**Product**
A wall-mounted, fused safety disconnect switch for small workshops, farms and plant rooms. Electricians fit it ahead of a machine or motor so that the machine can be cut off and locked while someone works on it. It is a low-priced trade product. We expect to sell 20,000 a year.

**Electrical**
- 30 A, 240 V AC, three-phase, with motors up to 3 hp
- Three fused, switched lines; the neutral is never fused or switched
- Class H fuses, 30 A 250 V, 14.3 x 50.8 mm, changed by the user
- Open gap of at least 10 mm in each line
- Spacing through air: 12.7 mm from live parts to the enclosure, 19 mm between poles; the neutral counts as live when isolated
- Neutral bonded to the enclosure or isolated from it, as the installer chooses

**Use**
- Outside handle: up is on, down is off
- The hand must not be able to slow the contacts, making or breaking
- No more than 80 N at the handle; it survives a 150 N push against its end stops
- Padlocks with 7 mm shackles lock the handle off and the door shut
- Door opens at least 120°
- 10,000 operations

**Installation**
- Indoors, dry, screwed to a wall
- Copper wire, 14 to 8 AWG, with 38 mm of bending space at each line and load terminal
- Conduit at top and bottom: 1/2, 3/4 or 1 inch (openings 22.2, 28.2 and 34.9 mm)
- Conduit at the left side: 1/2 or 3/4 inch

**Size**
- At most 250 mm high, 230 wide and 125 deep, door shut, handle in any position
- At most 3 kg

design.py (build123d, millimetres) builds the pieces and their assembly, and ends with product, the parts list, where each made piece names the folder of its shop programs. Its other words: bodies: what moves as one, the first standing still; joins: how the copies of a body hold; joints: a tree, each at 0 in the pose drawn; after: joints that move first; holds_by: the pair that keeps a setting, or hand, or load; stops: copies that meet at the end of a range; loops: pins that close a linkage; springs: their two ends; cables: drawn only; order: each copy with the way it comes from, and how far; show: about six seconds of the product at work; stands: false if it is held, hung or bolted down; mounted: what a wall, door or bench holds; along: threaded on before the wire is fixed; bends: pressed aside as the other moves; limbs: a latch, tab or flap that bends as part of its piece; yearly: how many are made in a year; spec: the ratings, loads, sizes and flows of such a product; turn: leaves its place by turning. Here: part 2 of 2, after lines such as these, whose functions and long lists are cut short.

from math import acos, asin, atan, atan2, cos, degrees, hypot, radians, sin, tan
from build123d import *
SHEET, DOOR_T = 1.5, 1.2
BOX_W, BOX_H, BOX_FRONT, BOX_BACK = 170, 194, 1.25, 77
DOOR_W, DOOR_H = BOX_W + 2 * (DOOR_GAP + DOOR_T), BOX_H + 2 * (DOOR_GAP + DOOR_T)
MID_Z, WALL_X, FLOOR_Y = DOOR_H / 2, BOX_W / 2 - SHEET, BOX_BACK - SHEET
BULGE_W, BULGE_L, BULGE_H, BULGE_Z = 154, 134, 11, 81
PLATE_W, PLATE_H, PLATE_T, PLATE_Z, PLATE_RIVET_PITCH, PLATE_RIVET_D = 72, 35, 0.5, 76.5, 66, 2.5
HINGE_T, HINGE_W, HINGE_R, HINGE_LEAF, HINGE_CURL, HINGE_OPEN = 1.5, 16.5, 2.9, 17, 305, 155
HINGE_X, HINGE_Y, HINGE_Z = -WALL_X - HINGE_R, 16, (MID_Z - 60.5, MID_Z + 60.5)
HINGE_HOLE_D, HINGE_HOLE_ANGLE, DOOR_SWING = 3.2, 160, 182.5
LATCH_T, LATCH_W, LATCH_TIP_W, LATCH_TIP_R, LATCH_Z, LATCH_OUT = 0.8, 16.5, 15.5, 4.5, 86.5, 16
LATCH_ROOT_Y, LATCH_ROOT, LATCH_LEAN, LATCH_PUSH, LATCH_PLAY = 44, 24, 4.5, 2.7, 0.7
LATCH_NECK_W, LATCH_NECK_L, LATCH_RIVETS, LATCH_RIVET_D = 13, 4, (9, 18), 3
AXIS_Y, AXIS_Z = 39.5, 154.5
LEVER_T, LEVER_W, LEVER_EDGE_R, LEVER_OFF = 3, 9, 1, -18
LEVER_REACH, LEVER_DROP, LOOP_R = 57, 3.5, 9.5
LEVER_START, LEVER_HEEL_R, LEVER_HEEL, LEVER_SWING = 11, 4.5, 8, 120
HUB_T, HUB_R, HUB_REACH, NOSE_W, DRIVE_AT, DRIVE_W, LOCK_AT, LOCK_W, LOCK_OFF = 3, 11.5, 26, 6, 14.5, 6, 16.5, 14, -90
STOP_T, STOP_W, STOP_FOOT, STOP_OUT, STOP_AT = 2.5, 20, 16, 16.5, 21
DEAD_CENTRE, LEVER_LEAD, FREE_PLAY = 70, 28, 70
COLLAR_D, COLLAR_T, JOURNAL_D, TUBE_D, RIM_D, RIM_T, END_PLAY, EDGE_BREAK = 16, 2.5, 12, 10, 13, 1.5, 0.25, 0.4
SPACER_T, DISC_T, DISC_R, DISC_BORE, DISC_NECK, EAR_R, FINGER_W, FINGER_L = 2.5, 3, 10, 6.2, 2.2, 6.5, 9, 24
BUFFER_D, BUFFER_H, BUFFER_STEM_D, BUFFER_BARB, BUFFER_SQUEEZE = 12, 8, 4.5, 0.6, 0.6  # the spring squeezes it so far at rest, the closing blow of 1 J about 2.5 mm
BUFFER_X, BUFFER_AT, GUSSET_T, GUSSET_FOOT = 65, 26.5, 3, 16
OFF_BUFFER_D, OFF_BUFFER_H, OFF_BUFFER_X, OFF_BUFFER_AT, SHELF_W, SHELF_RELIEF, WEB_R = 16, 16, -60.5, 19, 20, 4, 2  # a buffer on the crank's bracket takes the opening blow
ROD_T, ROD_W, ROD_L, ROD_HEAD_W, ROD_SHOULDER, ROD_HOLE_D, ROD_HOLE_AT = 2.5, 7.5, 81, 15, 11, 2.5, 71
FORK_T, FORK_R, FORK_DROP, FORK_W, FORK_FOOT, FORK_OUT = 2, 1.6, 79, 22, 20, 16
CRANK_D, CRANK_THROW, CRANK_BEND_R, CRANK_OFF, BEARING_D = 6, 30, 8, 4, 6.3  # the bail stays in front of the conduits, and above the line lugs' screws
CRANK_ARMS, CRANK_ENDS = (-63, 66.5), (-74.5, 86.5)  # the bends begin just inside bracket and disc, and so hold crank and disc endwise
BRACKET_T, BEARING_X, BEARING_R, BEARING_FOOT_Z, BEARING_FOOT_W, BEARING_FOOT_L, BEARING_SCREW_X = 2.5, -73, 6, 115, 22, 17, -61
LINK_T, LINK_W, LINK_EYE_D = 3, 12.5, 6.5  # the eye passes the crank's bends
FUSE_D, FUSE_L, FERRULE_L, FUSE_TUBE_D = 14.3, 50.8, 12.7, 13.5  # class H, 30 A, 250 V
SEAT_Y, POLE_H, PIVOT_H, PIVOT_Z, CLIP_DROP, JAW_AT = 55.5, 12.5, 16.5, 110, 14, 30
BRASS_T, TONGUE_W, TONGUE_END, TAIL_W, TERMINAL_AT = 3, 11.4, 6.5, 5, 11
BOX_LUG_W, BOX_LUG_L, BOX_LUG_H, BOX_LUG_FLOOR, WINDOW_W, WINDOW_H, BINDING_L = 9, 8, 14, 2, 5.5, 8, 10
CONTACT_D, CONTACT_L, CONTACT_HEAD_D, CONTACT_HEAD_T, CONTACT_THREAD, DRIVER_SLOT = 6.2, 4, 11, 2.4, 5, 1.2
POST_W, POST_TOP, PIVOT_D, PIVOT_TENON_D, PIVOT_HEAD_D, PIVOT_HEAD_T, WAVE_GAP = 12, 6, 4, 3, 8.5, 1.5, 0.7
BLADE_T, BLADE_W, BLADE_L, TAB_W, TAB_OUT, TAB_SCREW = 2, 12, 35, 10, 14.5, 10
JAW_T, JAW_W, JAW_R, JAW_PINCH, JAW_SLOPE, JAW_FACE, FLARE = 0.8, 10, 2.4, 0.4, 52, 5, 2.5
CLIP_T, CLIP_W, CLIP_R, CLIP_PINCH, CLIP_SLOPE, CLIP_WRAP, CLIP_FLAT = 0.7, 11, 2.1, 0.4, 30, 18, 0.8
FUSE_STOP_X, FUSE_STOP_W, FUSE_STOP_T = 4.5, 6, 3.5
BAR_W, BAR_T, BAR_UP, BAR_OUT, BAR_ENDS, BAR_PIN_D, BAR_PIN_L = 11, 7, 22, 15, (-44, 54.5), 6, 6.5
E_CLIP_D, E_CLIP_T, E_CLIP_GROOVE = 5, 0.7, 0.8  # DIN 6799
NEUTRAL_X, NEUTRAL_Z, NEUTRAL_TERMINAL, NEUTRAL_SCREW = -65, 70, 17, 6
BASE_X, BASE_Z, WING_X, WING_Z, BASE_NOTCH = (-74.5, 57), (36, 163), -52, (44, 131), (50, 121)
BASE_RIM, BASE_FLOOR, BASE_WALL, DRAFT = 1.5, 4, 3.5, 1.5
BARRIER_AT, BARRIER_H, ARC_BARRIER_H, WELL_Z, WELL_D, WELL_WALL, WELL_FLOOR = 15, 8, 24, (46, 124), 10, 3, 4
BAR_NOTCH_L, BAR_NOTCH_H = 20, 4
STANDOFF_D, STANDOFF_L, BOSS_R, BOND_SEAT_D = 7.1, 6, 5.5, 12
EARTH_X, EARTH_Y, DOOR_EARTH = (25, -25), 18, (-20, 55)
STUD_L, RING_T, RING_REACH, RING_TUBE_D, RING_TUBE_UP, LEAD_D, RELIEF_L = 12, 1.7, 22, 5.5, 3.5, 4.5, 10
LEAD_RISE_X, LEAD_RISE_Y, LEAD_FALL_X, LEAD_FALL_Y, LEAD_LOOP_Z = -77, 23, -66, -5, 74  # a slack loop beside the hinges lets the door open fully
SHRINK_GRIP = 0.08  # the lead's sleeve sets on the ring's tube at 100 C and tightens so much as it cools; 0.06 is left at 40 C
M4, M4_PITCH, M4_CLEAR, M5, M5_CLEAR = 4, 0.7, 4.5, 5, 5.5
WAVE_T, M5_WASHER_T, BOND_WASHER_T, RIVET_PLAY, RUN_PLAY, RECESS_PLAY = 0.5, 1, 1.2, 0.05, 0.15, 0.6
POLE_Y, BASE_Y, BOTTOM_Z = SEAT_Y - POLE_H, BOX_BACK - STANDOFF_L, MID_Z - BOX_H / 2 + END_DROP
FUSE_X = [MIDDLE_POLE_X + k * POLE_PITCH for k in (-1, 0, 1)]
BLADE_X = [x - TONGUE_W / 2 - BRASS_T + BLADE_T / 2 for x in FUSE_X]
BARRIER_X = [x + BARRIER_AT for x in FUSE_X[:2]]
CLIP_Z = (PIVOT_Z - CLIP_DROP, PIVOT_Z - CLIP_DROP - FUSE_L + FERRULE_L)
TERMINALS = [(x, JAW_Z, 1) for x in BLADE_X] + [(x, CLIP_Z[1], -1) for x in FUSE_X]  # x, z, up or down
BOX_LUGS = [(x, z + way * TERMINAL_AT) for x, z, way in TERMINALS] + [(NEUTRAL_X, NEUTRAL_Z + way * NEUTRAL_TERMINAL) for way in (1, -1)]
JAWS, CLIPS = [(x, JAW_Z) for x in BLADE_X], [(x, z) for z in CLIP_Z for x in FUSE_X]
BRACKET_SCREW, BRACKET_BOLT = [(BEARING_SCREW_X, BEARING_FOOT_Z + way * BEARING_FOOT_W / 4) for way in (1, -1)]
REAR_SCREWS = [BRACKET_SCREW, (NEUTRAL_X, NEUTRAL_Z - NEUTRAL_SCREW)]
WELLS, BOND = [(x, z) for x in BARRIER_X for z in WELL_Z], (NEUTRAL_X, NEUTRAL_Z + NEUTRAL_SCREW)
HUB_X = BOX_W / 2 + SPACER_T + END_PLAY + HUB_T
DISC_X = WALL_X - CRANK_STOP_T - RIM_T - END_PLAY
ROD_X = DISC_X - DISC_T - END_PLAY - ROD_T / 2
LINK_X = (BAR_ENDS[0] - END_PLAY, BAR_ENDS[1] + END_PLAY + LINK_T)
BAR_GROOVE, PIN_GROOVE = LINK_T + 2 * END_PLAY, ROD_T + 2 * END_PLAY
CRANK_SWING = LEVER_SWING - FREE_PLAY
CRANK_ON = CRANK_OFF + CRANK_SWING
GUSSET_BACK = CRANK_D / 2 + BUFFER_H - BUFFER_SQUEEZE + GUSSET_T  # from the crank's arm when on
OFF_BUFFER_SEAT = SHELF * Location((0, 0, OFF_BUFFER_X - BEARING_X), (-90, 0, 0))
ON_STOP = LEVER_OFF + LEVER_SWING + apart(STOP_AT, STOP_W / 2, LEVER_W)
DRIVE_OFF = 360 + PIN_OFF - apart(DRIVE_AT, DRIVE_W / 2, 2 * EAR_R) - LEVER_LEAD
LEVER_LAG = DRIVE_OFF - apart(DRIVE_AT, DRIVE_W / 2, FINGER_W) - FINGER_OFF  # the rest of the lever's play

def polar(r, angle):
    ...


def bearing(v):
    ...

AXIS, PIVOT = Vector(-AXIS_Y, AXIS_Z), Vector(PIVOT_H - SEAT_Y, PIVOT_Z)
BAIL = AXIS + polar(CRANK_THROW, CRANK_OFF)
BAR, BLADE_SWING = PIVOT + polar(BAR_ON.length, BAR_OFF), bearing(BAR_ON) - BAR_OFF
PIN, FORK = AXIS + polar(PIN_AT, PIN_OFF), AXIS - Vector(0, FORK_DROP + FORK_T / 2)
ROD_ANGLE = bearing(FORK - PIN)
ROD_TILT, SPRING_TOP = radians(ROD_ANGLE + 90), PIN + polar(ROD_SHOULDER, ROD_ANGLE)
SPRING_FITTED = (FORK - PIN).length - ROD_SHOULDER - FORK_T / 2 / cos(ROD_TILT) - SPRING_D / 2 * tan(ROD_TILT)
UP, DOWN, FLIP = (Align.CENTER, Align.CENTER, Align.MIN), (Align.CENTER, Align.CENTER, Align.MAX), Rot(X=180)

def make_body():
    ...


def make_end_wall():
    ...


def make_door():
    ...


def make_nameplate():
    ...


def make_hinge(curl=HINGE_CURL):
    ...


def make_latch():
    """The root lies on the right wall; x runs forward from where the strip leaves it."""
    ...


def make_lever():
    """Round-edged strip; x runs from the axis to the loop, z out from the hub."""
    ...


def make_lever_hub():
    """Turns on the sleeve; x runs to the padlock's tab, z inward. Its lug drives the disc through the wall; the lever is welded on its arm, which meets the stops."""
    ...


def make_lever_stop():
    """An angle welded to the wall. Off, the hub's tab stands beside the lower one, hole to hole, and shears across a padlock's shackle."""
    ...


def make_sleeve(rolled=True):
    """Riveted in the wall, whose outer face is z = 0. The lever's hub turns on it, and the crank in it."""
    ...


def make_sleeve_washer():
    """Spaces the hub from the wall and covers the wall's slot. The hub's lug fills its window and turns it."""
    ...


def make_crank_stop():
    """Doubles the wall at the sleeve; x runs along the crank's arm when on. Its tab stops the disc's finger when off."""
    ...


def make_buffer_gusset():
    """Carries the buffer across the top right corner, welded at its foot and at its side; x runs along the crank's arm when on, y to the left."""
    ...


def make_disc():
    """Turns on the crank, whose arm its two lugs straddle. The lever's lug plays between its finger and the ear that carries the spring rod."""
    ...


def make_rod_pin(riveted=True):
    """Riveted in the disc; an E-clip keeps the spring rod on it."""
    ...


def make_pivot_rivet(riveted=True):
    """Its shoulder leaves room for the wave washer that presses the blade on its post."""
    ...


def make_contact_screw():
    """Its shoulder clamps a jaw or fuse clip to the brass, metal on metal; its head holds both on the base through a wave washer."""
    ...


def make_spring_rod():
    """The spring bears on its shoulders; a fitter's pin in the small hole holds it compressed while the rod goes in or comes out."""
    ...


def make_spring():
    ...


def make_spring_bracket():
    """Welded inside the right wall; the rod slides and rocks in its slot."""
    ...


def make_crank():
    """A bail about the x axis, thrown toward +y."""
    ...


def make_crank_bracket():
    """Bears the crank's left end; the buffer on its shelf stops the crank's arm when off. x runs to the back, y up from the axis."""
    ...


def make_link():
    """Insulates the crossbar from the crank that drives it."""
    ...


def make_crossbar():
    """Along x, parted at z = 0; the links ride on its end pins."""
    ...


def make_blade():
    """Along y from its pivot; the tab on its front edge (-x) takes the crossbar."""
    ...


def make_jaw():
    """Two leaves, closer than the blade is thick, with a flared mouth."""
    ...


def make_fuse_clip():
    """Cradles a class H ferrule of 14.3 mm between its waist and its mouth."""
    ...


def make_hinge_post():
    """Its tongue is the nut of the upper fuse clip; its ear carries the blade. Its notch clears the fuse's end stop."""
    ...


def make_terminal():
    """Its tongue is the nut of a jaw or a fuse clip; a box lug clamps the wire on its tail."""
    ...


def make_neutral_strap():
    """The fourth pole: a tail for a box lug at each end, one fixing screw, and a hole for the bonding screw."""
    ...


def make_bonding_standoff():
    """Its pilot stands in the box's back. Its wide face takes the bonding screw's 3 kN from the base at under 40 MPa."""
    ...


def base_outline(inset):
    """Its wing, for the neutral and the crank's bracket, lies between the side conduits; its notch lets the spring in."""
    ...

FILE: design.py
def make_base():
    """z = 0 lies on the standoffs. The live screws' heads, in the hollow underside, stand 12.8 mm from the box's back."""
    seat = BASE_Y - SEAT_Y
    face, middle, length = seat + BASE_RIM, sum(BASE_Z) / 2, BASE_Z[1] - BASE_Z[0]
    with BuildPart() as base:
        extrude(base_outline(0), amount=face, taper=DRAFT)
        with BuildSketch():  # the hollow, less its ribs and bosses
            add(base_outline(BASE_WALL))
            with Locations([(x, middle) for x in BARRIER_X]):
                Rectangle(BASE_WALL - 1, length, mode=Mode.SUBTRACT)
            with Locations(WELLS):
                Circle(WELL_D / 2 + WELL_WALL, mode=Mode.SUBTRACT)
            with Locations(BOND, BRACKET_BOLT):
                Circle(BOSS_R, mode=Mode.SUBTRACT)
                Rectangle(3 * BOSS_R, 2 * BOSS_R, align=(Align.MAX, Align.CENTER), mode=Mode.SUBTRACT)
        extrude(amount=seat - BASE_FLOOR, taper=DRAFT, mode=Mode.SUBTRACT)
        with BuildSketch(Plane.XY.offset(face)):  # barriers between the poles
            with Locations([(x, sum(WELL_Z) / 2) for x in BARRIER_X]):
                Rectangle(BASE_WALL, WELL_Z[1] - WELL_Z[0])
            with Locations(WELLS):
                Circle(WELL_D / 2 + WELL_WALL)
        extrude(amount=BARRIER_H, taper=DRAFT)
        with BuildSketch(Plane.XY.offset(face)):  # higher from the upper clips to the line lugs, and so between the arcs
            with Locations([(x, CLIP_Z[0] - CLIP_W / 2) for x in BARRIER_X]):
                Rectangle(BASE_WALL, BASE_Z[1] - CLIP_Z[0], align=(Align.CENTER, Align.MIN))
        extrude(amount=ARC_BARRIER_H, taper=DRAFT)
        with BuildSketch(Plane.XY.offset(face + ARC_BARRIER_H)):  # notches, so that the crossbar stays clear over the buffer's stroke
            with Locations([(x, PIVOT_Z + BAR_UP) for x in BARRIER_X]):
                Rectangle(2 * BASE_WALL, BAR_NOTCH_L)
        extrude(amount=-BAR_NOTCH_H, taper=DRAFT, mode=Mode.SUBTRACT)
        with BuildSketch(Plane.XY.offset(seat)):  # recesses that keep the metal parts from turning
            for x, z, way in TERMINALS:
                with Locations((x, z + way * BOX_LUG_L / 2)):
                    Rectangle(TONGUE_W + RECESS_PLAY, 2 * TONGUE_END + BOX_LUG_L + 2 * RECESS_PLAY)
            with Locations([(x - BRASS_T, PIVOT_Z - CLIP_DROP / 2) for x in FUSE_X]):
                Rectangle(TONGUE_W + 2 * BRASS_T + RECESS_PLAY, CLIP_DROP + 2 * TONGUE_END + RECESS_PLAY)
            with Locations((BASE_X[0], middle)):
                Rectangle(2 * (BEARING_X + BEARING_FOOT_L + 1 - BASE_X[0]), length)
        extrude(amount=BASE_RIM, mode=Mode.SUBTRACT)
        with BuildSketch(Plane.XY.offset(seat)):  # each fuse lies endwise between this stop and its load lug
            with Locations([(x + FUSE_STOP_X, CLIP_Z[0] + FERRULE_L / 2 + RECESS_PLAY) for x in FUSE_X]):
                Rectangle(FUSE_STOP_W, FUSE_STOP_T, align=(Align.CENTER, Align.MIN))
        extrude(amount=POLE_H, taper=DRAFT)
        for places, t, w, r in ((JAWS, JAW_T, JAW_W, JAW_R), (CLIPS, CLIP_T, CLIP_W, CLIP_R)):
            with Locations([(x, z, seat - t) for x, z in places]):
                Box(TONGUE_W + 2 * (r + t) + RECESS_PLAY, w + RECESS_PLAY, BASE_RIM + t, align=UP, mode=Mode.SUBTRACT)
        with Locations([(x, z, seat - BOX_LUG_FLOOR - END_PLAY) for x, z in BOX_LUGS]):  # pockets that keep the box lugs on their tails
            Box(BOX_LUG_W + RECESS_PLAY, BOX_LUG_L + RECESS_PLAY, BOX_LUG_H, align=UP, mode=Mode.SUBTRACT)
        with Locations([(x, z, WELL_FLOOR) for x, z in WELLS]):
            depth = face + ARC_BARRIER_H - WELL_FLOOR
            Cone(WELL_D / 2 - 0.3, WELL_D / 2 + 0.6, depth, align=UP, mode=Mode.SUBTRACT)
        with Locations(WELLS + REAR_SCREWS):
            Hole(M4_CLEAR / 2)
        with Locations(JAWS + CLIPS):
            Hole(CONTACT_D / 2 + END_PLAY)
        for at, d in ((BOND, M5_CLEAR), (BRACKET_BOLT, M4_CLEAR)):
            with Locations(at):
                Cone(d / 2, d / 2 + 0.3, seat, align=UP, mode=Mode.SUBTRACT)
    return base.part


# Bought parts
def make_fuse():
    with BuildPart() as fuse:
        Cylinder(FUSE_TUBE_D / 2, FUSE_L)
        with Locations([(0, 0, way * (FUSE_L - FERRULE_L) / 2) for way in (1, -1)]):
            Cylinder(FUSE_D / 2, FERRULE_L)
    return fuse.part


def make_buffer(d=BUFFER_D, height=BUFFER_H, panel=GUSSET_T):
    """A push-in bumper; z = 0 is the far face of its panel."""
    with BuildPart() as buffer:
        Cone(BUFFER_STEM_D / 2 - BUFFER_BARB, BUFFER_STEM_D / 2 + BUFFER_BARB, 2.5, align=DOWN)
        Cylinder(BUFFER_STEM_D / 2, panel, align=UP)
        with Locations((0, 0, panel)):
            Cylinder(d / 2, height, align=UP)
    return buffer.part


def make_screw(d, length):
    """ISO 7045 pan head."""
    head, height = {M4: (8, 3.1), M5: (9.5, 3.7)}[d]
    with BuildPart() as screw:
        Cylinder(head / 2, height, align=UP)
        fillet(screw.edges().sort_by(Axis.Z)[-1], height / 2)
        Cylinder(d / 2, length, align=DOWN)
    return screw.part


def make_box_lug():
    """A collar round a terminal's tail, whose underside is z = 0; the wire goes in along y."""
    with BuildPart() as box_lug:
        with Locations((0, 0, -BOX_LUG_FLOOR)):
            Box(BOX_LUG_W, BOX_LUG_L, BOX_LUG_H, align=UP)
        fillet(box_lug.edges().filter_by(Axis.Y), 1)
        Box(WINDOW_W, BOX_LUG_L, WINDOW_H, align=UP, mode=Mode.SUBTRACT)
        Cylinder(M5 / 2, BOX_LUG_H, align=UP, mode=Mode.SUBTRACT)
    return box_lug.part


def make_binding_screw():
    """ISO 4026, M5."""
    with BuildPart() as screw:
        Cylinder(M5 / 2, BINDING_L, align=DOWN)
        with BuildSketch():
            RegularPolygon(1.25, 6, major_radius=False)
        extrude(amount=-3, mode=Mode.SUBTRACT)
    return screw.part


def make_rivet(d, grip):
    """A solid round-head rivet, as set."""
    with BuildPart() as rivet:
        with BuildSketch(Plane.XZ):
            with BuildLine():
                Polyline((0.875 * d, 0), (d / 2, 0), (d / 2, -grip), (0.875 * d, -grip))
                TangentArc((0, 0.6 * d), (0.875 * d, 0), tangent=(1, 0))
                TangentArc((0, -grip - 0.6 * d), (0.875 * d, -grip), tangent=(1, 0))
                Line((0, 0.6 * d), (0, -grip - 0.6 * d))
            make_face()
        revolve(axis=Axis.Z)
    return rivet.part


def make_washer(bore, outside, t):
    with BuildPart() as washer:
        Cylinder(outside / 2, t, align=UP)
        Hole(bore / 2)
    return washer.part


def make_e_clip():
    with BuildPart() as clip:
        add(make_washer(E_CLIP_D, 11, E_CLIP_T))
        Box(11, 0.8 * E_CLIP_D, 2 * E_CLIP_T, align=(Align.MIN, Align.CENTER, Align.CENTER), mode=Mode.SUBTRACT)
    return clip.part


def make_lock_nut(d):
    """ISO 10511."""
    flats, hexagon, crown, height = {M4: (7, 3.2, 6.6, 5), M5: (8, 4.7, 7.5, 6.2)}[d]
    with BuildPart() as nut:
        with BuildSketch():
            RegularPolygon(flats / 2, 6, major_radius=False)
        extrude(amount=hexagon)
        Cylinder(crown / 2, height, align=UP)
        Hole(d / 2)
    return nut.part


def make_earth_stud():
    """ISO 13918 PT, M5; the thread runs out 1 mm above the flange."""
    with BuildPart() as stud:
        Cylinder(3.25, 1, align=UP)
        Cylinder(2.25, 2, align=UP)
        with Locations((0, 0, 2)):
            Cylinder(M5 / 2, STUD_L - 2, align=UP)
    return stud.part


def make_earth_ring():
    """For 6 mm2 wire, which leaves along x. Its hole clears the stud's flange, so that it lies on the bare sheet."""
    with BuildPart() as ring:
        with BuildSketch():
            SlotCenterPoint((3.5, 0), (7, 0), 12)
            Circle(3.35, mode=Mode.SUBTRACT)
        extrude(amount=RING_T)
        with Locations(Plane.YZ.offset(RING_REACH)), Locations((0, RING_TUBE_UP)):
            Cylinder(RING_TUBE_D / 2, 12, align=DOWN)
            Hole(1.9, 8)
    return ring.part


def make_lead_sleeve():
    """Shrunk over the ring's tube and the lead, so that the crimp doesn't take the bending."""
    with BuildPart() as sleeve:
        Cylinder(RING_TUBE_D / 2 + 0.6, 7, align=DOWN)
        Cylinder((RING_TUBE_D - SHRINK_GRIP) / 2, 7, align=DOWN, mode=Mode.SUBTRACT)
        add(make_washer(LEAD_D, RING_TUBE_D + 1.2, RELIEF_L))
    return sleeve.part


def place(origin, x_dir, z_dir):
    return Plane(origin, x_dir=x_dir, z_dir=z_dir).location


def front(x, y, z, angle=0):
    """Seen from the front: the piece's y is up, its z forward."""
    return place((x, y, z), (1, 0, 0), (0, -1, 0)) * Rot(Z=angle)


def side(x, at, angle=0):
    """Seen from the left, at a point of the linkage: the piece's x is forward, its y up."""
    return place((x, -at.X, at.Y), (0, -1, 0), (-1, 0, 0)) * Rot(Z=angle)


def point(x, at):
    return [x, -at.X, at.Y]


def copies(name, count):
    return [f"{name}-{k + 1}" for k in range(count)]


LEAD_END = place((RING_REACH, 0, RING_TUBE_UP), (0, 1, 0), (1, 0, 0))
EARTHS = [*(place((x, EARTH_Y, BOTTOM_Z + SHEET), (-1, 0, 0), (0, 0, 1)) for x in EARTH_X), place((DOOR_EARTH[0], DOOR_T - BULGE_H, DOOR_EARTH[1]), (-1, 0, 0), (0, 1, 0))]


if __name__ == "__main__":
    end_wall, hinge, stop, link, blade = make_end_wall(), make_hinge(), make_lever_stop(), make_link(), make_blade()
    jaw, clip, post, terminal, fuse = make_jaw(), make_fuse_clip(), make_hinge_post(), make_terminal(), make_fuse()
    rear_screw, base_screw, bar_screw, contact_screw = make_screw(M4, 8), make_screw(M4, 10), make_screw(M4, 16), make_contact_screw()
    box_lug, binding_screw, pivot_washer, contact_washer = make_box_lug(), make_binding_screw(), make_washer(4.3, 9, WAVE_GAP), make_washer(6.4, 12, WAVE_T)

    plate_rivet, latch_rivet, pivot_rivet = make_rivet(PLATE_RIVET_D, PLATE_T + DOOR_T), make_rivet(LATCH_RIVET_D, LATCH_T + SHEET), make_pivot_rivet()
    wave_washer, m5_washer, standoff = make_washer(4.3, 9, WAVE_T), make_washer(5.3, 10, M5_WASHER_T), make_washer(M4, STANDOFF_D, STANDOFF_L)
    e_clip, bar_nut, earth_stud, earth_ring, earth_nut = make_e_clip(), make_lock_nut(M4), make_earth_stud(), make_earth_ring(), make_lock_nut(M5)
    rear_seats = [front(x, SEAT_Y + BASE_FLOOR, z) * FLIP for x, z in REAR_SCREWS]
    well_seats, bond_seat = [front(x, BASE_Y - WELL_FLOOR, z) for x, z in WELLS], front(BOND[0], SEAT_Y - BRASS_T, BOND[1])
    bracket_seat = front(BRACKET_BOLT[0], SEAT_Y - BRACKET_T, BRACKET_BOLT[1])
    contact_seats = [front(x, SEAT_Y + t, z) * FLIP for places, t in ((JAWS, JAW_T), (CLIPS, CLIP_T)) for x, z in places]
    on_bar = side(0, BAR, -BLADE_SWING) * place((0, 0, 0), (0, 0, -1), (1, 0, 0))
    buffer_seat = side(BUFFER_X, AXIS, CRANK_ON) * Location((BUFFER_AT, GUSSET_BACK, 0), (90, 0, 0))
    left_bearing = place(point(BEARING_X, AXIS), (0, 1, 0), (1, 0, 0))
    assembly = Compound(children=[
        front(0, BOX_BACK, 0) * make_body(),  # Body-1
        *[front(x, BOX_BACK, z) * standoff for x, z in WELLS + [BRACKET_BOLT]],  # Standoff
        front(BOND[0], BOX_BACK, BOND[1]) * make_bonding_standoff(),  # Bonding standoff-1
        Location((0, 0, DOOR_H - BOTTOM_Z)) * end_wall,  # End wall-1
        Location((0, 0, BOTTOM_Z), (0, 180, 0)) * end_wall,  # End wall-2
        front(0, 0, 0) * make_door(),  # Door-1
        front(0, -BULGE_H, PLATE_Z) * make_nameplate(),  # Nameplate-1
        *[front(way * PLATE_RIVET_PITCH / 2, -BULGE_H - PLATE_T, PLATE_Z) * plate_rivet for way in (-1, 1)],  # Nameplate rivet
        *[side(HINGE_T - WALL_X, Vector(-HINGE_Y - HINGE_LEAF, z)) * hinge for z in HINGE_Z],  # Hinge
        side(WALL_X, Vector(-LATCH_ROOT_Y, LATCH_Z)) * make_latch(),  # Latch-1
        *[side(WALL_X - LATCH_T, Vector(-LATCH_ROOT_Y - y, LATCH_Z)) * latch_rivet for y in LATCH_RIVETS],  # Latch rivet
        side(HUB_X, AXIS, LEVER_OFF) * Pos(Y=-LEVER_DROP) * FLIP * make_lever(),  # Lever-1
        side(HUB_X, AXIS, LOCK_OFF) * make_lever_hub(),  # Lever hub-1
        *[side(BOX_W / 2, AXIS, angle) * Location((STOP_AT, 0), 180) * FLIP * stop for angle in (LOCK_OFF, ON_STOP)],  # Lever stop
        side(BOX_W / 2, AXIS) * make_sleeve(),  # Sleeve-1
        side(BOX_W / 2 + SPACER_T, AXIS, DRIVE_OFF) * make_sleeve_washer(),  # Sleeve washer-1
        side(WALL_X, AXIS, CRANK_ON) * make_crank_stop(),  # Crank stop-1
        buffer_seat * make_buffer_gusset(),  # Buffer gusset-1
        buffer_seat * make_buffer(),  # Buffer-1
        side(DISC_X, AXIS) * make_disc(),  # Disc-1
        side(DISC_X - DISC_T, PIN) * make_rod_pin(),  # Rod pin-1
        side(ROD_X + ROD_T / 2, PIN, ROD_ANGLE) * make_spring_rod(),  # Spring rod-1
        side(ROD_X, SPRING_TOP, ROD_ANGLE) * Rot(Y=90) * make_spring(),  # Spring-1
        side(WALL_X, AXIS - Vector(0, FORK_DROP), 90) * make_spring_bracket(),  # Spring bracket-1
        Location((0, AXIS_Y, AXIS_Z), (180 - CRANK_OFF, 0, 0)) * make_crank(),  # Crank-1
        left_bearing * make_crank_bracket(),  # Crank bracket-1
        left_bearing * OFF_BUFFER_SEAT * Pos(Z=-BRACKET_T) * make_buffer(OFF_BUFFER_D, OFF_BUFFER_H, BRACKET_T),  # Off buffer-1
        *[side(x, BAR, bearing(BAIL - BAR)) * link for x in LINK_X],  # Link
        on_bar * make_crossbar(),  # Crossbar-1
        *[on_bar * Pos(x + TAB_SCREW, 0, BAR_T / 2) * bar_screw for x in BLADE_X],  # Crossbar screw
        *[on_bar * Pos(x + TAB_SCREW, 0, -BAR_T / 2 - BLADE_T) * FLIP * bar_nut for x in BLADE_X],  # Crossbar nut
        *[side(x + way * (BAR_GROOVE + E_CLIP_GROOVE / 2) + E_CLIP_T / 2, BAR) * e_clip for x, way in zip(BAR_ENDS, (-1, 1))],  # E-clip
        side(DISC_X - DISC_T - PIN_GROOVE - (E_CLIP_GROOVE - E_CLIP_T) / 2, PIN) * e_clip,  # E-clip-3
        front(0, BASE_Y, 0) * make_base(),  # Base-1
        *[side(x - BLADE_T / 2, PIVOT, -BLADE_SWING) * Rot(Y=180) * blade for x in BLADE_X],  # Blade
        *[front(x, SEAT_Y, CLIP_Z[0]) * post for x in FUSE_X],  # Hinge post
        *[side(x - BLADE_T / 2, PIVOT) * FLIP * pivot_rivet for x in BLADE_X],  # Pivot rivet
        *[side(x + BLADE_T / 2, PIVOT) * FLIP * pivot_washer for x in BLADE_X],  # Wave washer
        *[front(x, SEAT_Y + JAW_T, z) * jaw for x, z in JAWS],  # Jaw
        *[front(x, SEAT_Y + CLIP_T, z) * clip for x, z in CLIPS],  # Fuse clip
        *[front(x, SEAT_Y, z, 90 - 90 * way) * terminal for x, z, way in TERMINALS],  # Terminal
        front(NEUTRAL_X, SEAT_Y, NEUTRAL_Z) * make_neutral_strap(),  # Neutral strap-1
        *[front(x, SEAT_Y, z) * box_lug for x, z in BOX_LUGS],  # Box lug
        *[front(x, SEAT_Y - BRASS_T - BINDING_L, z) * binding_screw for x, z in BOX_LUGS],  # Binding screw
        *[front(x, SEAT_Y + BASE_FLOOR, z) * FLIP * contact_washer for x, z in JAWS + CLIPS],  # Contact washer
        *[at * contact_screw for at in contact_seats],  # Contact screw
        *[at * wave_washer for at in rear_seats],  # Rear washer
        *[at * Pos(Z=WAVE_T) * rear_screw for at in rear_seats],  # Rear screw
        *[at * wave_washer for at in (*well_seats, bracket_seat)],  # Base washer
        *[at * Pos(Z=WAVE_T) * base_screw for at in well_seats],  # Base screw
        bracket_seat * Pos(Z=WAVE_T) * make_screw(M4, 25),  # Bracket screw-1
        bond_seat * make_washer(5.3, 11, BOND_WASHER_T),  # Bonding washer-1
        bond_seat * Pos(Z=BOND_WASHER_T) * make_screw(M5, 25),  # Bonding screw-1
        *[at * earth_stud for at in EARTHS],  # Earth stud
        *[at * earth_ring for at in EARTHS],  # Earth ring
        *[at * LEAD_END * make_lead_sleeve() for at in EARTHS[1:]],  # Lead sleeve
        *[at * Pos(Z=RING_T) * m5_washer for at in EARTHS],  # Earth washer
        *[at * Pos(Z=RING_T + M5_WASHER_T) * earth_nut for at in EARTHS],  # Earth nut
        *[Pos(x, POLE_Y, sum(CLIP_Z) / 2) * fuse for x in FUSE_X],  # Fuse
    ])


def made(folder, material, finish, **more):
    return {"folder": folder, "material": material, "finish": finish, **more}


def put(names, way, travel=30):
    return {"put": [names] if isinstance(names, str) else names, "from": way, "travel": travel}


def hinge_at(name, on, x, at, **more):
    return {"name": name, "type": "hinge", "on": on, "moves": name, "at": point(x, at), "axis": LEFT, **more}


GREY, DARK_GREY, BROWN, ZINC = "#95a4b5 paint", "#66737f paint", "#3a2218 plastic", "zinc steel"
LEFT, RIGHT, FORE, AFT, ABOVE, BELOW = [-1, 0, 0], [1, 0, 0], [0, -1, 0], [0, 1, 0], [0, 0, 1], [0, 0, -1]
ROD_WAY = Vector(point(0, polar(1, ROD_ANGLE)))
SNAP = 8  # degrees past dead centre, where the spring overcomes the friction
ON_AT, OFF_AT = DEAD_CENTRE + SNAP, DEAD_CENTRE - SNAP  # where the disc then stands
THROW = [{"move": {"lever": lever - disc, "disc": disc - crank, "crank": crank}, "seconds": seconds} for lever, disc, crank, seconds in (
    (LEVER_LEAD, 0, 0, 0.2), (FREE_PLAY + LEVER_LEAD, FREE_PLAY, 0, 0.5), (ON_AT + LEVER_LEAD, ON_AT, ON_AT - FREE_PLAY, 0.1),  # the hand winds the spring
    (ON_AT + LEVER_LEAD, LEVER_SWING, CRANK_SWING, 0.1), (LEVER_SWING, LEVER_SWING, CRANK_SWING, 0.3),  # the disc runs ahead: on
    (LEVER_SWING - LEVER_LAG, LEVER_SWING, CRANK_SWING, 0.2), (OFF_AT - LEVER_LAG, OFF_AT, CRANK_SWING, 0.5),  # wound back, the blades still home
    (OFF_AT - LEVER_LAG, CRANK_SWING, CRANK_SWING, 0.05), (LEVER_LEAD, 0, 0, 0.1), (0, 0, 0, 0.2))]  # a run-up, and off
LEAD_ENDS = [list((at * LEAD_END).position) for at in EARTHS[1:]]
LEAD_RISE, LEAD_FALL = Vector(LEAD_RISE_X, LEAD_RISE_Y, LEAD_LOOP_Z), Vector(LEAD_FALL_X, LEAD_FALL_Y, LEAD_LOOP_Z)
LEAD_TOP = (LEAD_RISE + LEAD_FALL + Vector(ABOVE) * (LEAD_FALL - LEAD_RISE).length) / 2
LEAD_LOOP = [["box", [LEAD_RISE_X, LEAD_RISE_Y, HINGE_Z[0]], ABOVE], ["box", LEAD_RISE, ABOVE], ["box", LEAD_TOP, (LEAD_FALL - LEAD_RISE).normalized()], ["door", LEAD_FALL, BELOW]]
STANDOFFS = copies("Standoff", 5)
DOOR_AXIS = {"at": [HINGE_X, HINGE_Y, MID_Z], "axis": BELOW}

product = {
    "name": "Enclosed safety switch, 30 A 240 V",
    "yearly": 20000,
    "pieces": {
        "Body": made("body", "steel DC01", GREY),
        "End wall": made("end_wall", "steel DC01", GREY),
        "Door": made("door", "steel DC01", GREY),
        "Nameplate": made("nameplate", "aluminium 5052-H32", "black paint"),
        "Hinge": made("hinge", "structural steel S355", GREY, set=True),
        "Latch": made("latch", "spring steel", "blackened steel", flexible=True),
        "Lever": made("lever", "structural steel S355", DARK_GREY),
        "Lever hub": made("lever_hub", "structural steel S355", DARK_GREY),
        "Lever stop": made("lever_stop", "structural steel S355", GREY),
        "Sleeve": made("sleeve", "cold-heading steel C10C", ZINC, set=True),
        "Sleeve washer": made("sleeve_washer", "mild steel S235", ZINC),
        "Crank stop": made("crank_stop", "structural steel S355", GREY),
        "Buffer gusset": made("buffer_gusset", "structural steel S355", GREY),
        "Disc": made("disc", "spring steel", "blackened steel"),  # bent soft, then hardened and tempered to 1,200 MPa
        "Rod pin": made("rod_pin", "cold-heading steel C10C", ZINC, set=True),
        "Spring rod": made("spring_rod", "mild steel S235", ZINC),
        "Spring": made("spring", "spring steel", "blackened steel"),
        "Spring bracket": made("spring_bracket", "mild steel S235", GREY),
        "Crank": made("crank", "structural steel S355", ZINC),
        "Crank bracket": made("crank_bracket", "structural steel S355", ZINC),
        "Link": made("link", "bakelite", BROWN),
        "Crossbar": made("crossbar", "bakelite", BROWN),
        "Base": made("base", "bakelite", BROWN),
        "Blade": made("blade", "copper", "copper"),
        "Hinge post": made("hinge_post", "brass C260", "brass"),
        "Pivot rivet": made("pivot_rivet", "cold-heading steel C10C", ZINC, set=True),
        "Jaw": made("jaw", "phosphor bronze", "tin", flexible=True),
        "Fuse clip": made("fuse_clip", "phosphor bronze", "tin", flexible=True),
        "Terminal": made("terminal", "brass C260", "brass"),
        "Neutral strap": made("neutral_strap", "brass C260", "brass"),
        "Bonding standoff": made("bonding_standoff", "cold-heading steel C10C", GREY),
        "Contact screw": made("contact_screw", "cold-heading steel C10C", ZINC, threads=[{"male": True, "d": M4, "pitch": M4_PITCH, "from": [0, 0, -M4_PITCH], "to": [0, 0, -CONTACT_THREAD]}]),
        "Fuse": {"bought": "cartridge fuse class H 30 A 250 V, 14.3 x 50.8", "finish": "brass", "material": "brass", "grams": 16},
        "Nameplate rivet": {"bought": f"RIVET {PLATE_RIVET_D}x{PLATE_T + DOOR_T:g}", "finish": "brass"},
        "Latch rivet": {"bought": f"RIVET {LATCH_RIVET_D}x{LATCH_T + SHEET:g}"},
        "Standoff": {"bought": f"STANDOFF M4x{STANDOFF_L}"},
        "Buffer": {"bought": f"push-in bumper {BUFFER_D} x {BUFFER_H}, polyurethane 90 Shore A, for a hole of {BUFFER_STEM_D} in a panel of {GUSSET_T}", "material": "TPU", "finish": "black rubber", "grams": 1.2},
        "Off buffer": {"bought": f"push-in bumper {OFF_BUFFER_D} x {OFF_BUFFER_H}, polyurethane 70 Shore A, for a hole of {BUFFER_STEM_D} in a panel of {BRACKET_T}", "material": "TPU", "finish": "black rubber", "grams": 3.9},
        "Wave washer": {"bought": f"wave spring washer 4.3 x 9 x 0.25, one wave, 40 N at {WAVE_GAP} high", "material": "spring steel", "finish": "blackened steel", "grams": 0.1},  # drawn at its working height
        "Contact washer": {"bought": "DIN137 M6"},
        "Rear washer": {"bought": "DIN137 M4"},
        "Base washer": {"bought": "DIN137 M4"},
        "Bonding washer": {"bought": "conical spring washer DIN 6796 M5, 5.3 x 11 x 1.2", "material": "spring steel", "finish": ZINC, "grams": 0.7},
        "E-clip": {"bought": f"DIN6799 {E_CLIP_D}"},

        "Box lug": {"bought": f"box lug, collar type, 14 to 8 AWG, for a tongue of {TAIL_W} x {BRASS_T}", "material": "brass", "finish": "tin", "grams": 5,
                    "threads": [{"male": False, "d": M5, "pitch": 0.8, "from": [0, 0, BOX_LUG_H - BOX_LUG_FLOOR], "to": [0, 0, WINDOW_H]}]},
        "Binding screw": {"bought": f"ISO4026 M5x{BINDING_L}"},  # run down on the tail until the wire goes in
        "Rear screw": {"bought": "ISO7045 M4x8"},
        "Base screw": {"bought": "ISO7045 M4x10"},
        "Crossbar screw": {"bought": "ISO7045 M4x16"},
        "Crossbar nut": {"bought": "ISO10511 M4"},
        "Bracket screw": {"bought": "ISO7045 M4x25"},
        "Bonding screw": {"bought": "ISO7045 M5x25"},  # for service equipment; elsewhere it is taken out, which leaves the neutral insulated
        "Earth stud": {"bought": f"weld stud M5 x {STUD_L}, ISO 13918 PT, steel 4.8, copper plated", "material": "mild steel S235", "finish": "copper plated steel", "grams": 1.6,
                       "threads": [{"male": True, "d": M5, "pitch": 0.8, "from": [0, 0, 2], "to": [0, 0, STUD_L]}]},
        "Earth ring": {"bought": "bare ring terminal 6 mm2, 1/4 inch stud, hole 6.7", "material": "copper, tinned", "finish": "tin", "grams": 3},
        "Lead sleeve": {"bought": "heat-shrink sleeve 9/3", "material": "LDPE", "finish": "green plastic", "grams": 0.5},
        "Earth washer": {"bought": "ISO7089 M5"},
        "Earth nut": {"bought": "ISO7040 M5"},
    },
    "bodies": {
        "box": ["Body-1"],
        "door": ["Door-1", "Nameplate-1", *copies("Nameplate rivet", 2), "Earth stud-3", "Earth ring-3", "Lead sleeve-2", "Earth washer-3", "Earth nut-3"],
        "lever": ["Lever-1", "Lever hub-1", "Sleeve washer-1"],
        "disc": ["Disc-1", "Rod pin-1", "E-clip-3"],
        "rod": ["Spring rod-1", "Spring-1"],
        "crank": ["Crank-1"],
        "left link": ["Link-1"],
        "right link": ["Link-2"],
        "blades": ["Crossbar-1", *copies("Blade", 3), *copies("Crossbar screw", 3), *copies("Crossbar nut", 3), *copies("E-clip", 2)],
    },
    "joins": [
        *[[name, "Body-1", "weld"] for name in (*copies("End wall", 2), *copies("Hinge", 2), *copies("Lever stop", 2), "Crank stop-1", "Spring bracket-1")],  # spot welds
        ["Buffer gusset-1", "End wall-1", "weld"],  # spot welds in the foot, a fillet weld to the flange
        ["Buffer-1", "Buffer gusset-1", "snap"],
        ["Off buffer-1", "Crank bracket-1", "snap"],
        ["Bonding standoff-1", "Body-1", "weld"],  # projection weld, the thread masked for painting
        ["Lever-1", "Lever hub-1", "weld"],  # fillet welds at the strip's end and lower edge
        *[[stud, on, "weld"] for stud, on in zip(copies("Earth stud", 3), ("End wall-2", "End wall-2", "Door-1"))],  # stud welds, masked for painting
        *[[name, "Body-1", "press"] for name in STANDOFFS],  # self-clinching
        *[[*pair, "press"] for pair in zip(copies("Lead sleeve", 2), copies("Earth ring", 3)[1:])],  # shrunk on
        ["Sleeve-1", "Crank stop-1", "stake"],
        ["Rod pin-1", "Disc-1", "stake"],
        *[[*pair, "stake"] for pair in zip(copies("Pivot rivet", 3), copies("Hinge post", 3))],
        *[[clip, f"Fuse-{k % 3 + 1}", "clamp"] for k, clip in enumerate(copies("Fuse clip", 6))],
    ],
    "joints": [
        {"name": "door", "type": "hinge", "on": "box", "moves": "door", **DOOR_AXIS, "range": [0, DOOR_SWING], "after": {"latch": LATCH_PUSH}, "holds_by": ["Latch-1", "Door-1"]},
        # The hand turns the lever on the sleeve, the lever winds the disc, and the spring throws disc and crank. All three have one axis,
        # so the lever's swing stands here as the sum of the crank's swing and the two free plays
        hinge_at("crank", "box", WALL_X, AXIS, range=[0, CRANK_SWING], after={"disc": FREE_PLAY}),
        hinge_at("disc", "crank", DISC_X - DISC_T / 2, AXIS, range=[0, FREE_PLAY], after={"crank": 0}),
        hinge_at("lever", "disc", HUB_X - HUB_T / 2, AXIS, range=[-LEVER_LAG, LEVER_LEAD], after={"crank": 0, "disc": FREE_PLAY}, holds_by="hand"),
        hinge_at("rod", "disc", ROD_X, PIN),
        hinge_at("left link", "crank", LINK_X[0] - LINK_T / 2, BAIL),
        hinge_at("right link", "crank", LINK_X[1] - LINK_T / 2, BAIL),
        hinge_at("blades", "box", BLADE_X[1], PIVOT, range=[0, BLADE_SWING], after={"disc": FREE_PLAY}, holds_by=["Wave washer-2", "Blade-2"]),  # in the free play; on and off, the spring holds them
    ],
    "limbs": [{"name": "latch", "of": "Latch-1", "box": [[0, -LATCH_W, -1], [2 * LATCH_ROOT_Y, LATCH_W, 10]], "at": [WALL_X - LATCH_T / 2, LATCH_ROOT_Y, LATCH_Z], "axis": ABOVE, "range": [0, LATCH_PUSH]}],
    "loops": [
        {"between": ["rod", "box"], "type": "slot", "at": point(ROD_X, FORK), "axis": LEFT, "along": ROD_WAY},
        *[{"between": [name, "blades"], "at": point(x - LINK_T / 2, BAR), "axis": LEFT} for name, x in zip(("left link", "right link"), LINK_X)],
    ],
    "stops": [
        {"joint": "lever", "at": -LEVER_LAG, "between": ["Lever hub-1", "Disc-1"]},
        {"joint": "lever", "at": LEVER_LEAD, "between": ["Lever hub-1", "Disc-1"]},
        {"joint": "disc", "at": 0, "between": ["Disc-1", "Crank stop-1"]},
        {"joint": "disc", "at": 0, "between": ["Lever hub-1", "Lever stop-1"]},
        {"joint": "disc", "at": FREE_PLAY, "between": ["Disc-1", "Crank-1"]},
        {"joint": "crank", "at": 0, "between": ["Crank-1", "Off buffer-1"]},
        {"joint": "crank", "at": CRANK_SWING, "between": ["Crank-1", "Buffer-1"]},
        {"joint": "crank", "at": CRANK_SWING, "between": ["Lever hub-1", "Lever stop-2"]},
        {"joint": "door", "at": 0, "between": ["Door-1", "Body-1"]},
        {"joint": "door", "at": DOOR_SWING, "between": ["Door-1", "Body-1"]},
    ],
    "springs": [{"copy": "Spring-1", "from": ["rod", point(ROD_X, SPRING_TOP)], "to": ["box", point(ROD_X, SPRING_TOP + polar(SPRING_FITTED, ROD_ANGLE))]}],
    "cables": [{"d": LEAD_D, "finish": "green plastic", "through": [["box", LEAD_ENDS[0], LEFT], *LEAD_LOOP, ["door", LEAD_ENDS[1], RIGHT]]}],  # the door's earth lead, 6 mm2, 165 long between its rings
    "bends": [*zip(copies("Jaw", 3), copies("Blade", 3))],
    "order": [
        {"put": ["Body-1"]},
        put(STANDOFFS, AFT),
        put("Bonding standoff-1", FORE),
        {"group": "top", "steps": [{"put": ["End wall-1"]}, put("Buffer gusset-1", BELOW)]},
        put("@top", ABOVE),
        {"group": "bottom", "steps": [{"put": ["End wall-2"]}, put(copies("Earth stud", 2), ABOVE)]},
        put("@bottom", BELOW),
        put(copies("Hinge", 2), FORE, 40),
        put(copies("Lever stop", 2), RIGHT),
        put("Crank stop-1", FORE, 60),
        put("Spring bracket-1", FORE, 70),  # the last weld; the box is then painted
        put("Buffer-1", point(0, polar(1, CRANK_ON - 90)), 10),
        put("Latch-1", FORE, 80),
        put(copies("Latch rivet", 2), RIGHT),
        put("Sleeve washer-1", FORE, 60),
        {"group": "handle", "steps": [{"put": ["Lever hub-1"]}, put("Lever-1", RIGHT)]},
        put("@handle", RIGHT),
        put("Sleeve-1", RIGHT),
        {"group": "poles", "steps": [
            {"put": copies("Hinge post", 3)},
            put(copies("Blade", 3), RIGHT, 10),
            put(copies("Wave washer", 3), RIGHT, 5),
            put(copies("Pivot rivet", 3), RIGHT, 12),
            put("Crossbar-1", point(0, polar(1, -BLADE_SWING))),
            put(copies("Crossbar screw", 3), point(0, polar(1, -BLADE_SWING))),
            put(copies("Crossbar nut", 3), point(0, -polar(1, -BLADE_SWING)), 10),
            put(copies("Fuse clip", 3), BELOW, 15),
        ]},
        {"group": "contacts", "steps": [
            {"put": copies("Terminal", 6)},
            put(copies("Jaw", 3), BELOW, 15),
            put(copies("Fuse clip", 6)[3:], ABOVE, 15),
            put(copies("Box lug", 3), ABOVE, 10),
            put(copies("Box lug", 6)[3:], BELOW, 10),
        ]},
        {"group": "neutral", "steps": [{"put": ["Neutral strap-1"]}, put("Box lug-7", ABOVE, 10), put("Box lug-8", BELOW, 10)]},
        {"group": "toggle", "steps": [{"put": ["Disc-1"]}, put("Rod pin-1", LEFT)]},
        {"group": "bearing", "steps": [{"put": ["Crank bracket-1"]}, put("Off buffer-1", point(0, polar(1, CRANK_OFF + 90)), 10)]},
        {"group": "switch", "steps": [
            {"put": ["Base-1"]},
            put("@contacts", FORE),
            put("@poles", FORE, 40),
            put("@neutral", FORE),
            put(copies("Binding screw", len(BOX_LUGS)), FORE, 60),
            put("Crank-1", FORE, 50),
            {"put": ["Link-1"], "along": "Crank-1"},
            {"put": ["Link-2"], "along": "Crank-1"},
            put(copies("E-clip", 2), AFT, 10),
            put("@bearing", LEFT),
            put(copies("Rear washer", len(REAR_SCREWS)), AFT),
            put(copies("Rear screw", len(REAR_SCREWS)), AFT),
            put(copies("Contact washer", 9), AFT),
            put(copies("Contact screw", 9), AFT),
            put("@toggle", RIGHT),
        ]},
        {"put": ["@switch"], "turn": {"at": point(0, AXIS), "axis": LEFT, "angle": 10}, "path": [[DISC_X - CRANK_ENDS[1] - END_PLAY, 0, 0], [0, 0, -12], [0, -90, 0]]},
        put([*copies("Base washer", 5), "Bonding washer-1"], FORE, 80),
        put([*copies("Base screw", 4), "Bracket screw-1", "Bonding screw-1"], FORE, 80),
        {"group": "strut", "steps": [{"put": ["Spring rod-1"]}, put("Spring-1", ROD_WAY, ROD_L)]},
        {"put": ["@strut"], "turn": {"at": point(ROD_X, FORK), "axis": ROD_WAY.cross(Vector(RIGHT)), "angle": 5},
         "path": [ROD_WAY * -7.5 + Vector(-0.6, 0, 0), [-11.2, 0, 0], [0, -20, 0], [0, -9, -28], [11, 0, 0], [0, -70, 0]]},  # tip into the bracket, eye onto the pin
        put("E-clip-3", AFT, 6),
        put(copies("Fuse", 3), FORE, 60),
        put(copies("Earth ring", 2), ABOVE, 15),
        put("Lead sleeve-1", LEFT, 10),  # the lead comes with its rings crimped and its sleeves shrunk on
        put(copies("Earth washer", 2), ABOVE, 15),
        put(copies("Earth nut", 2), ABOVE, 15),
        {"group": "cover", "steps": [
            {"put": ["Door-1"]},
            put("Earth stud-3", AFT),  # the door is then painted
            put("Nameplate-1", FORE),
            put(copies("Nameplate rivet", 2), FORE),
            put("Earth ring-3", AFT),
            put("Lead sleeve-2", LEFT, 10),
            put("Earth washer-3", AFT),
            put("Earth nut-3", AFT),
        ]},
        {"put": ["@cover"], "turn": {**DOOR_AXIS, "angle": HINGE_OPEN - 90}, "path": [polar(12, 270 - HINGE_OPEN), [-40, 0, 0]]},  # onto the open curls, which are then closed
    ],
    "show": [
        *THROW,
        {"move": {"latch": LATCH_PUSH}, "seconds": 0.3},
        {"move": {"door": 120}, "seconds": 1.1},
        {"move": {"latch": 0}, "seconds": 0.2},
        *THROW,
    ],
    "stands": False,
    "mounted": ["Body-1"],
    "spec": {
        "volts": 240,
        "watts": 7200,  # switched by each pole at 30 A, not used up in the box
        "work": [{"drive": "crank", "by": "spring", "out": "blades", "travel": 55}],
        "loads": [{"on": "Lever-1", "newtons": 150, "way": BELOW, "at": point(HUB_X + LEVER_T / 2, AXIS + Vector(LEVER_REACH, -LEVER_DROP).rotate(Axis.Z, LEVER_OFF))}],  # a hand's full force against the stop
    },
}
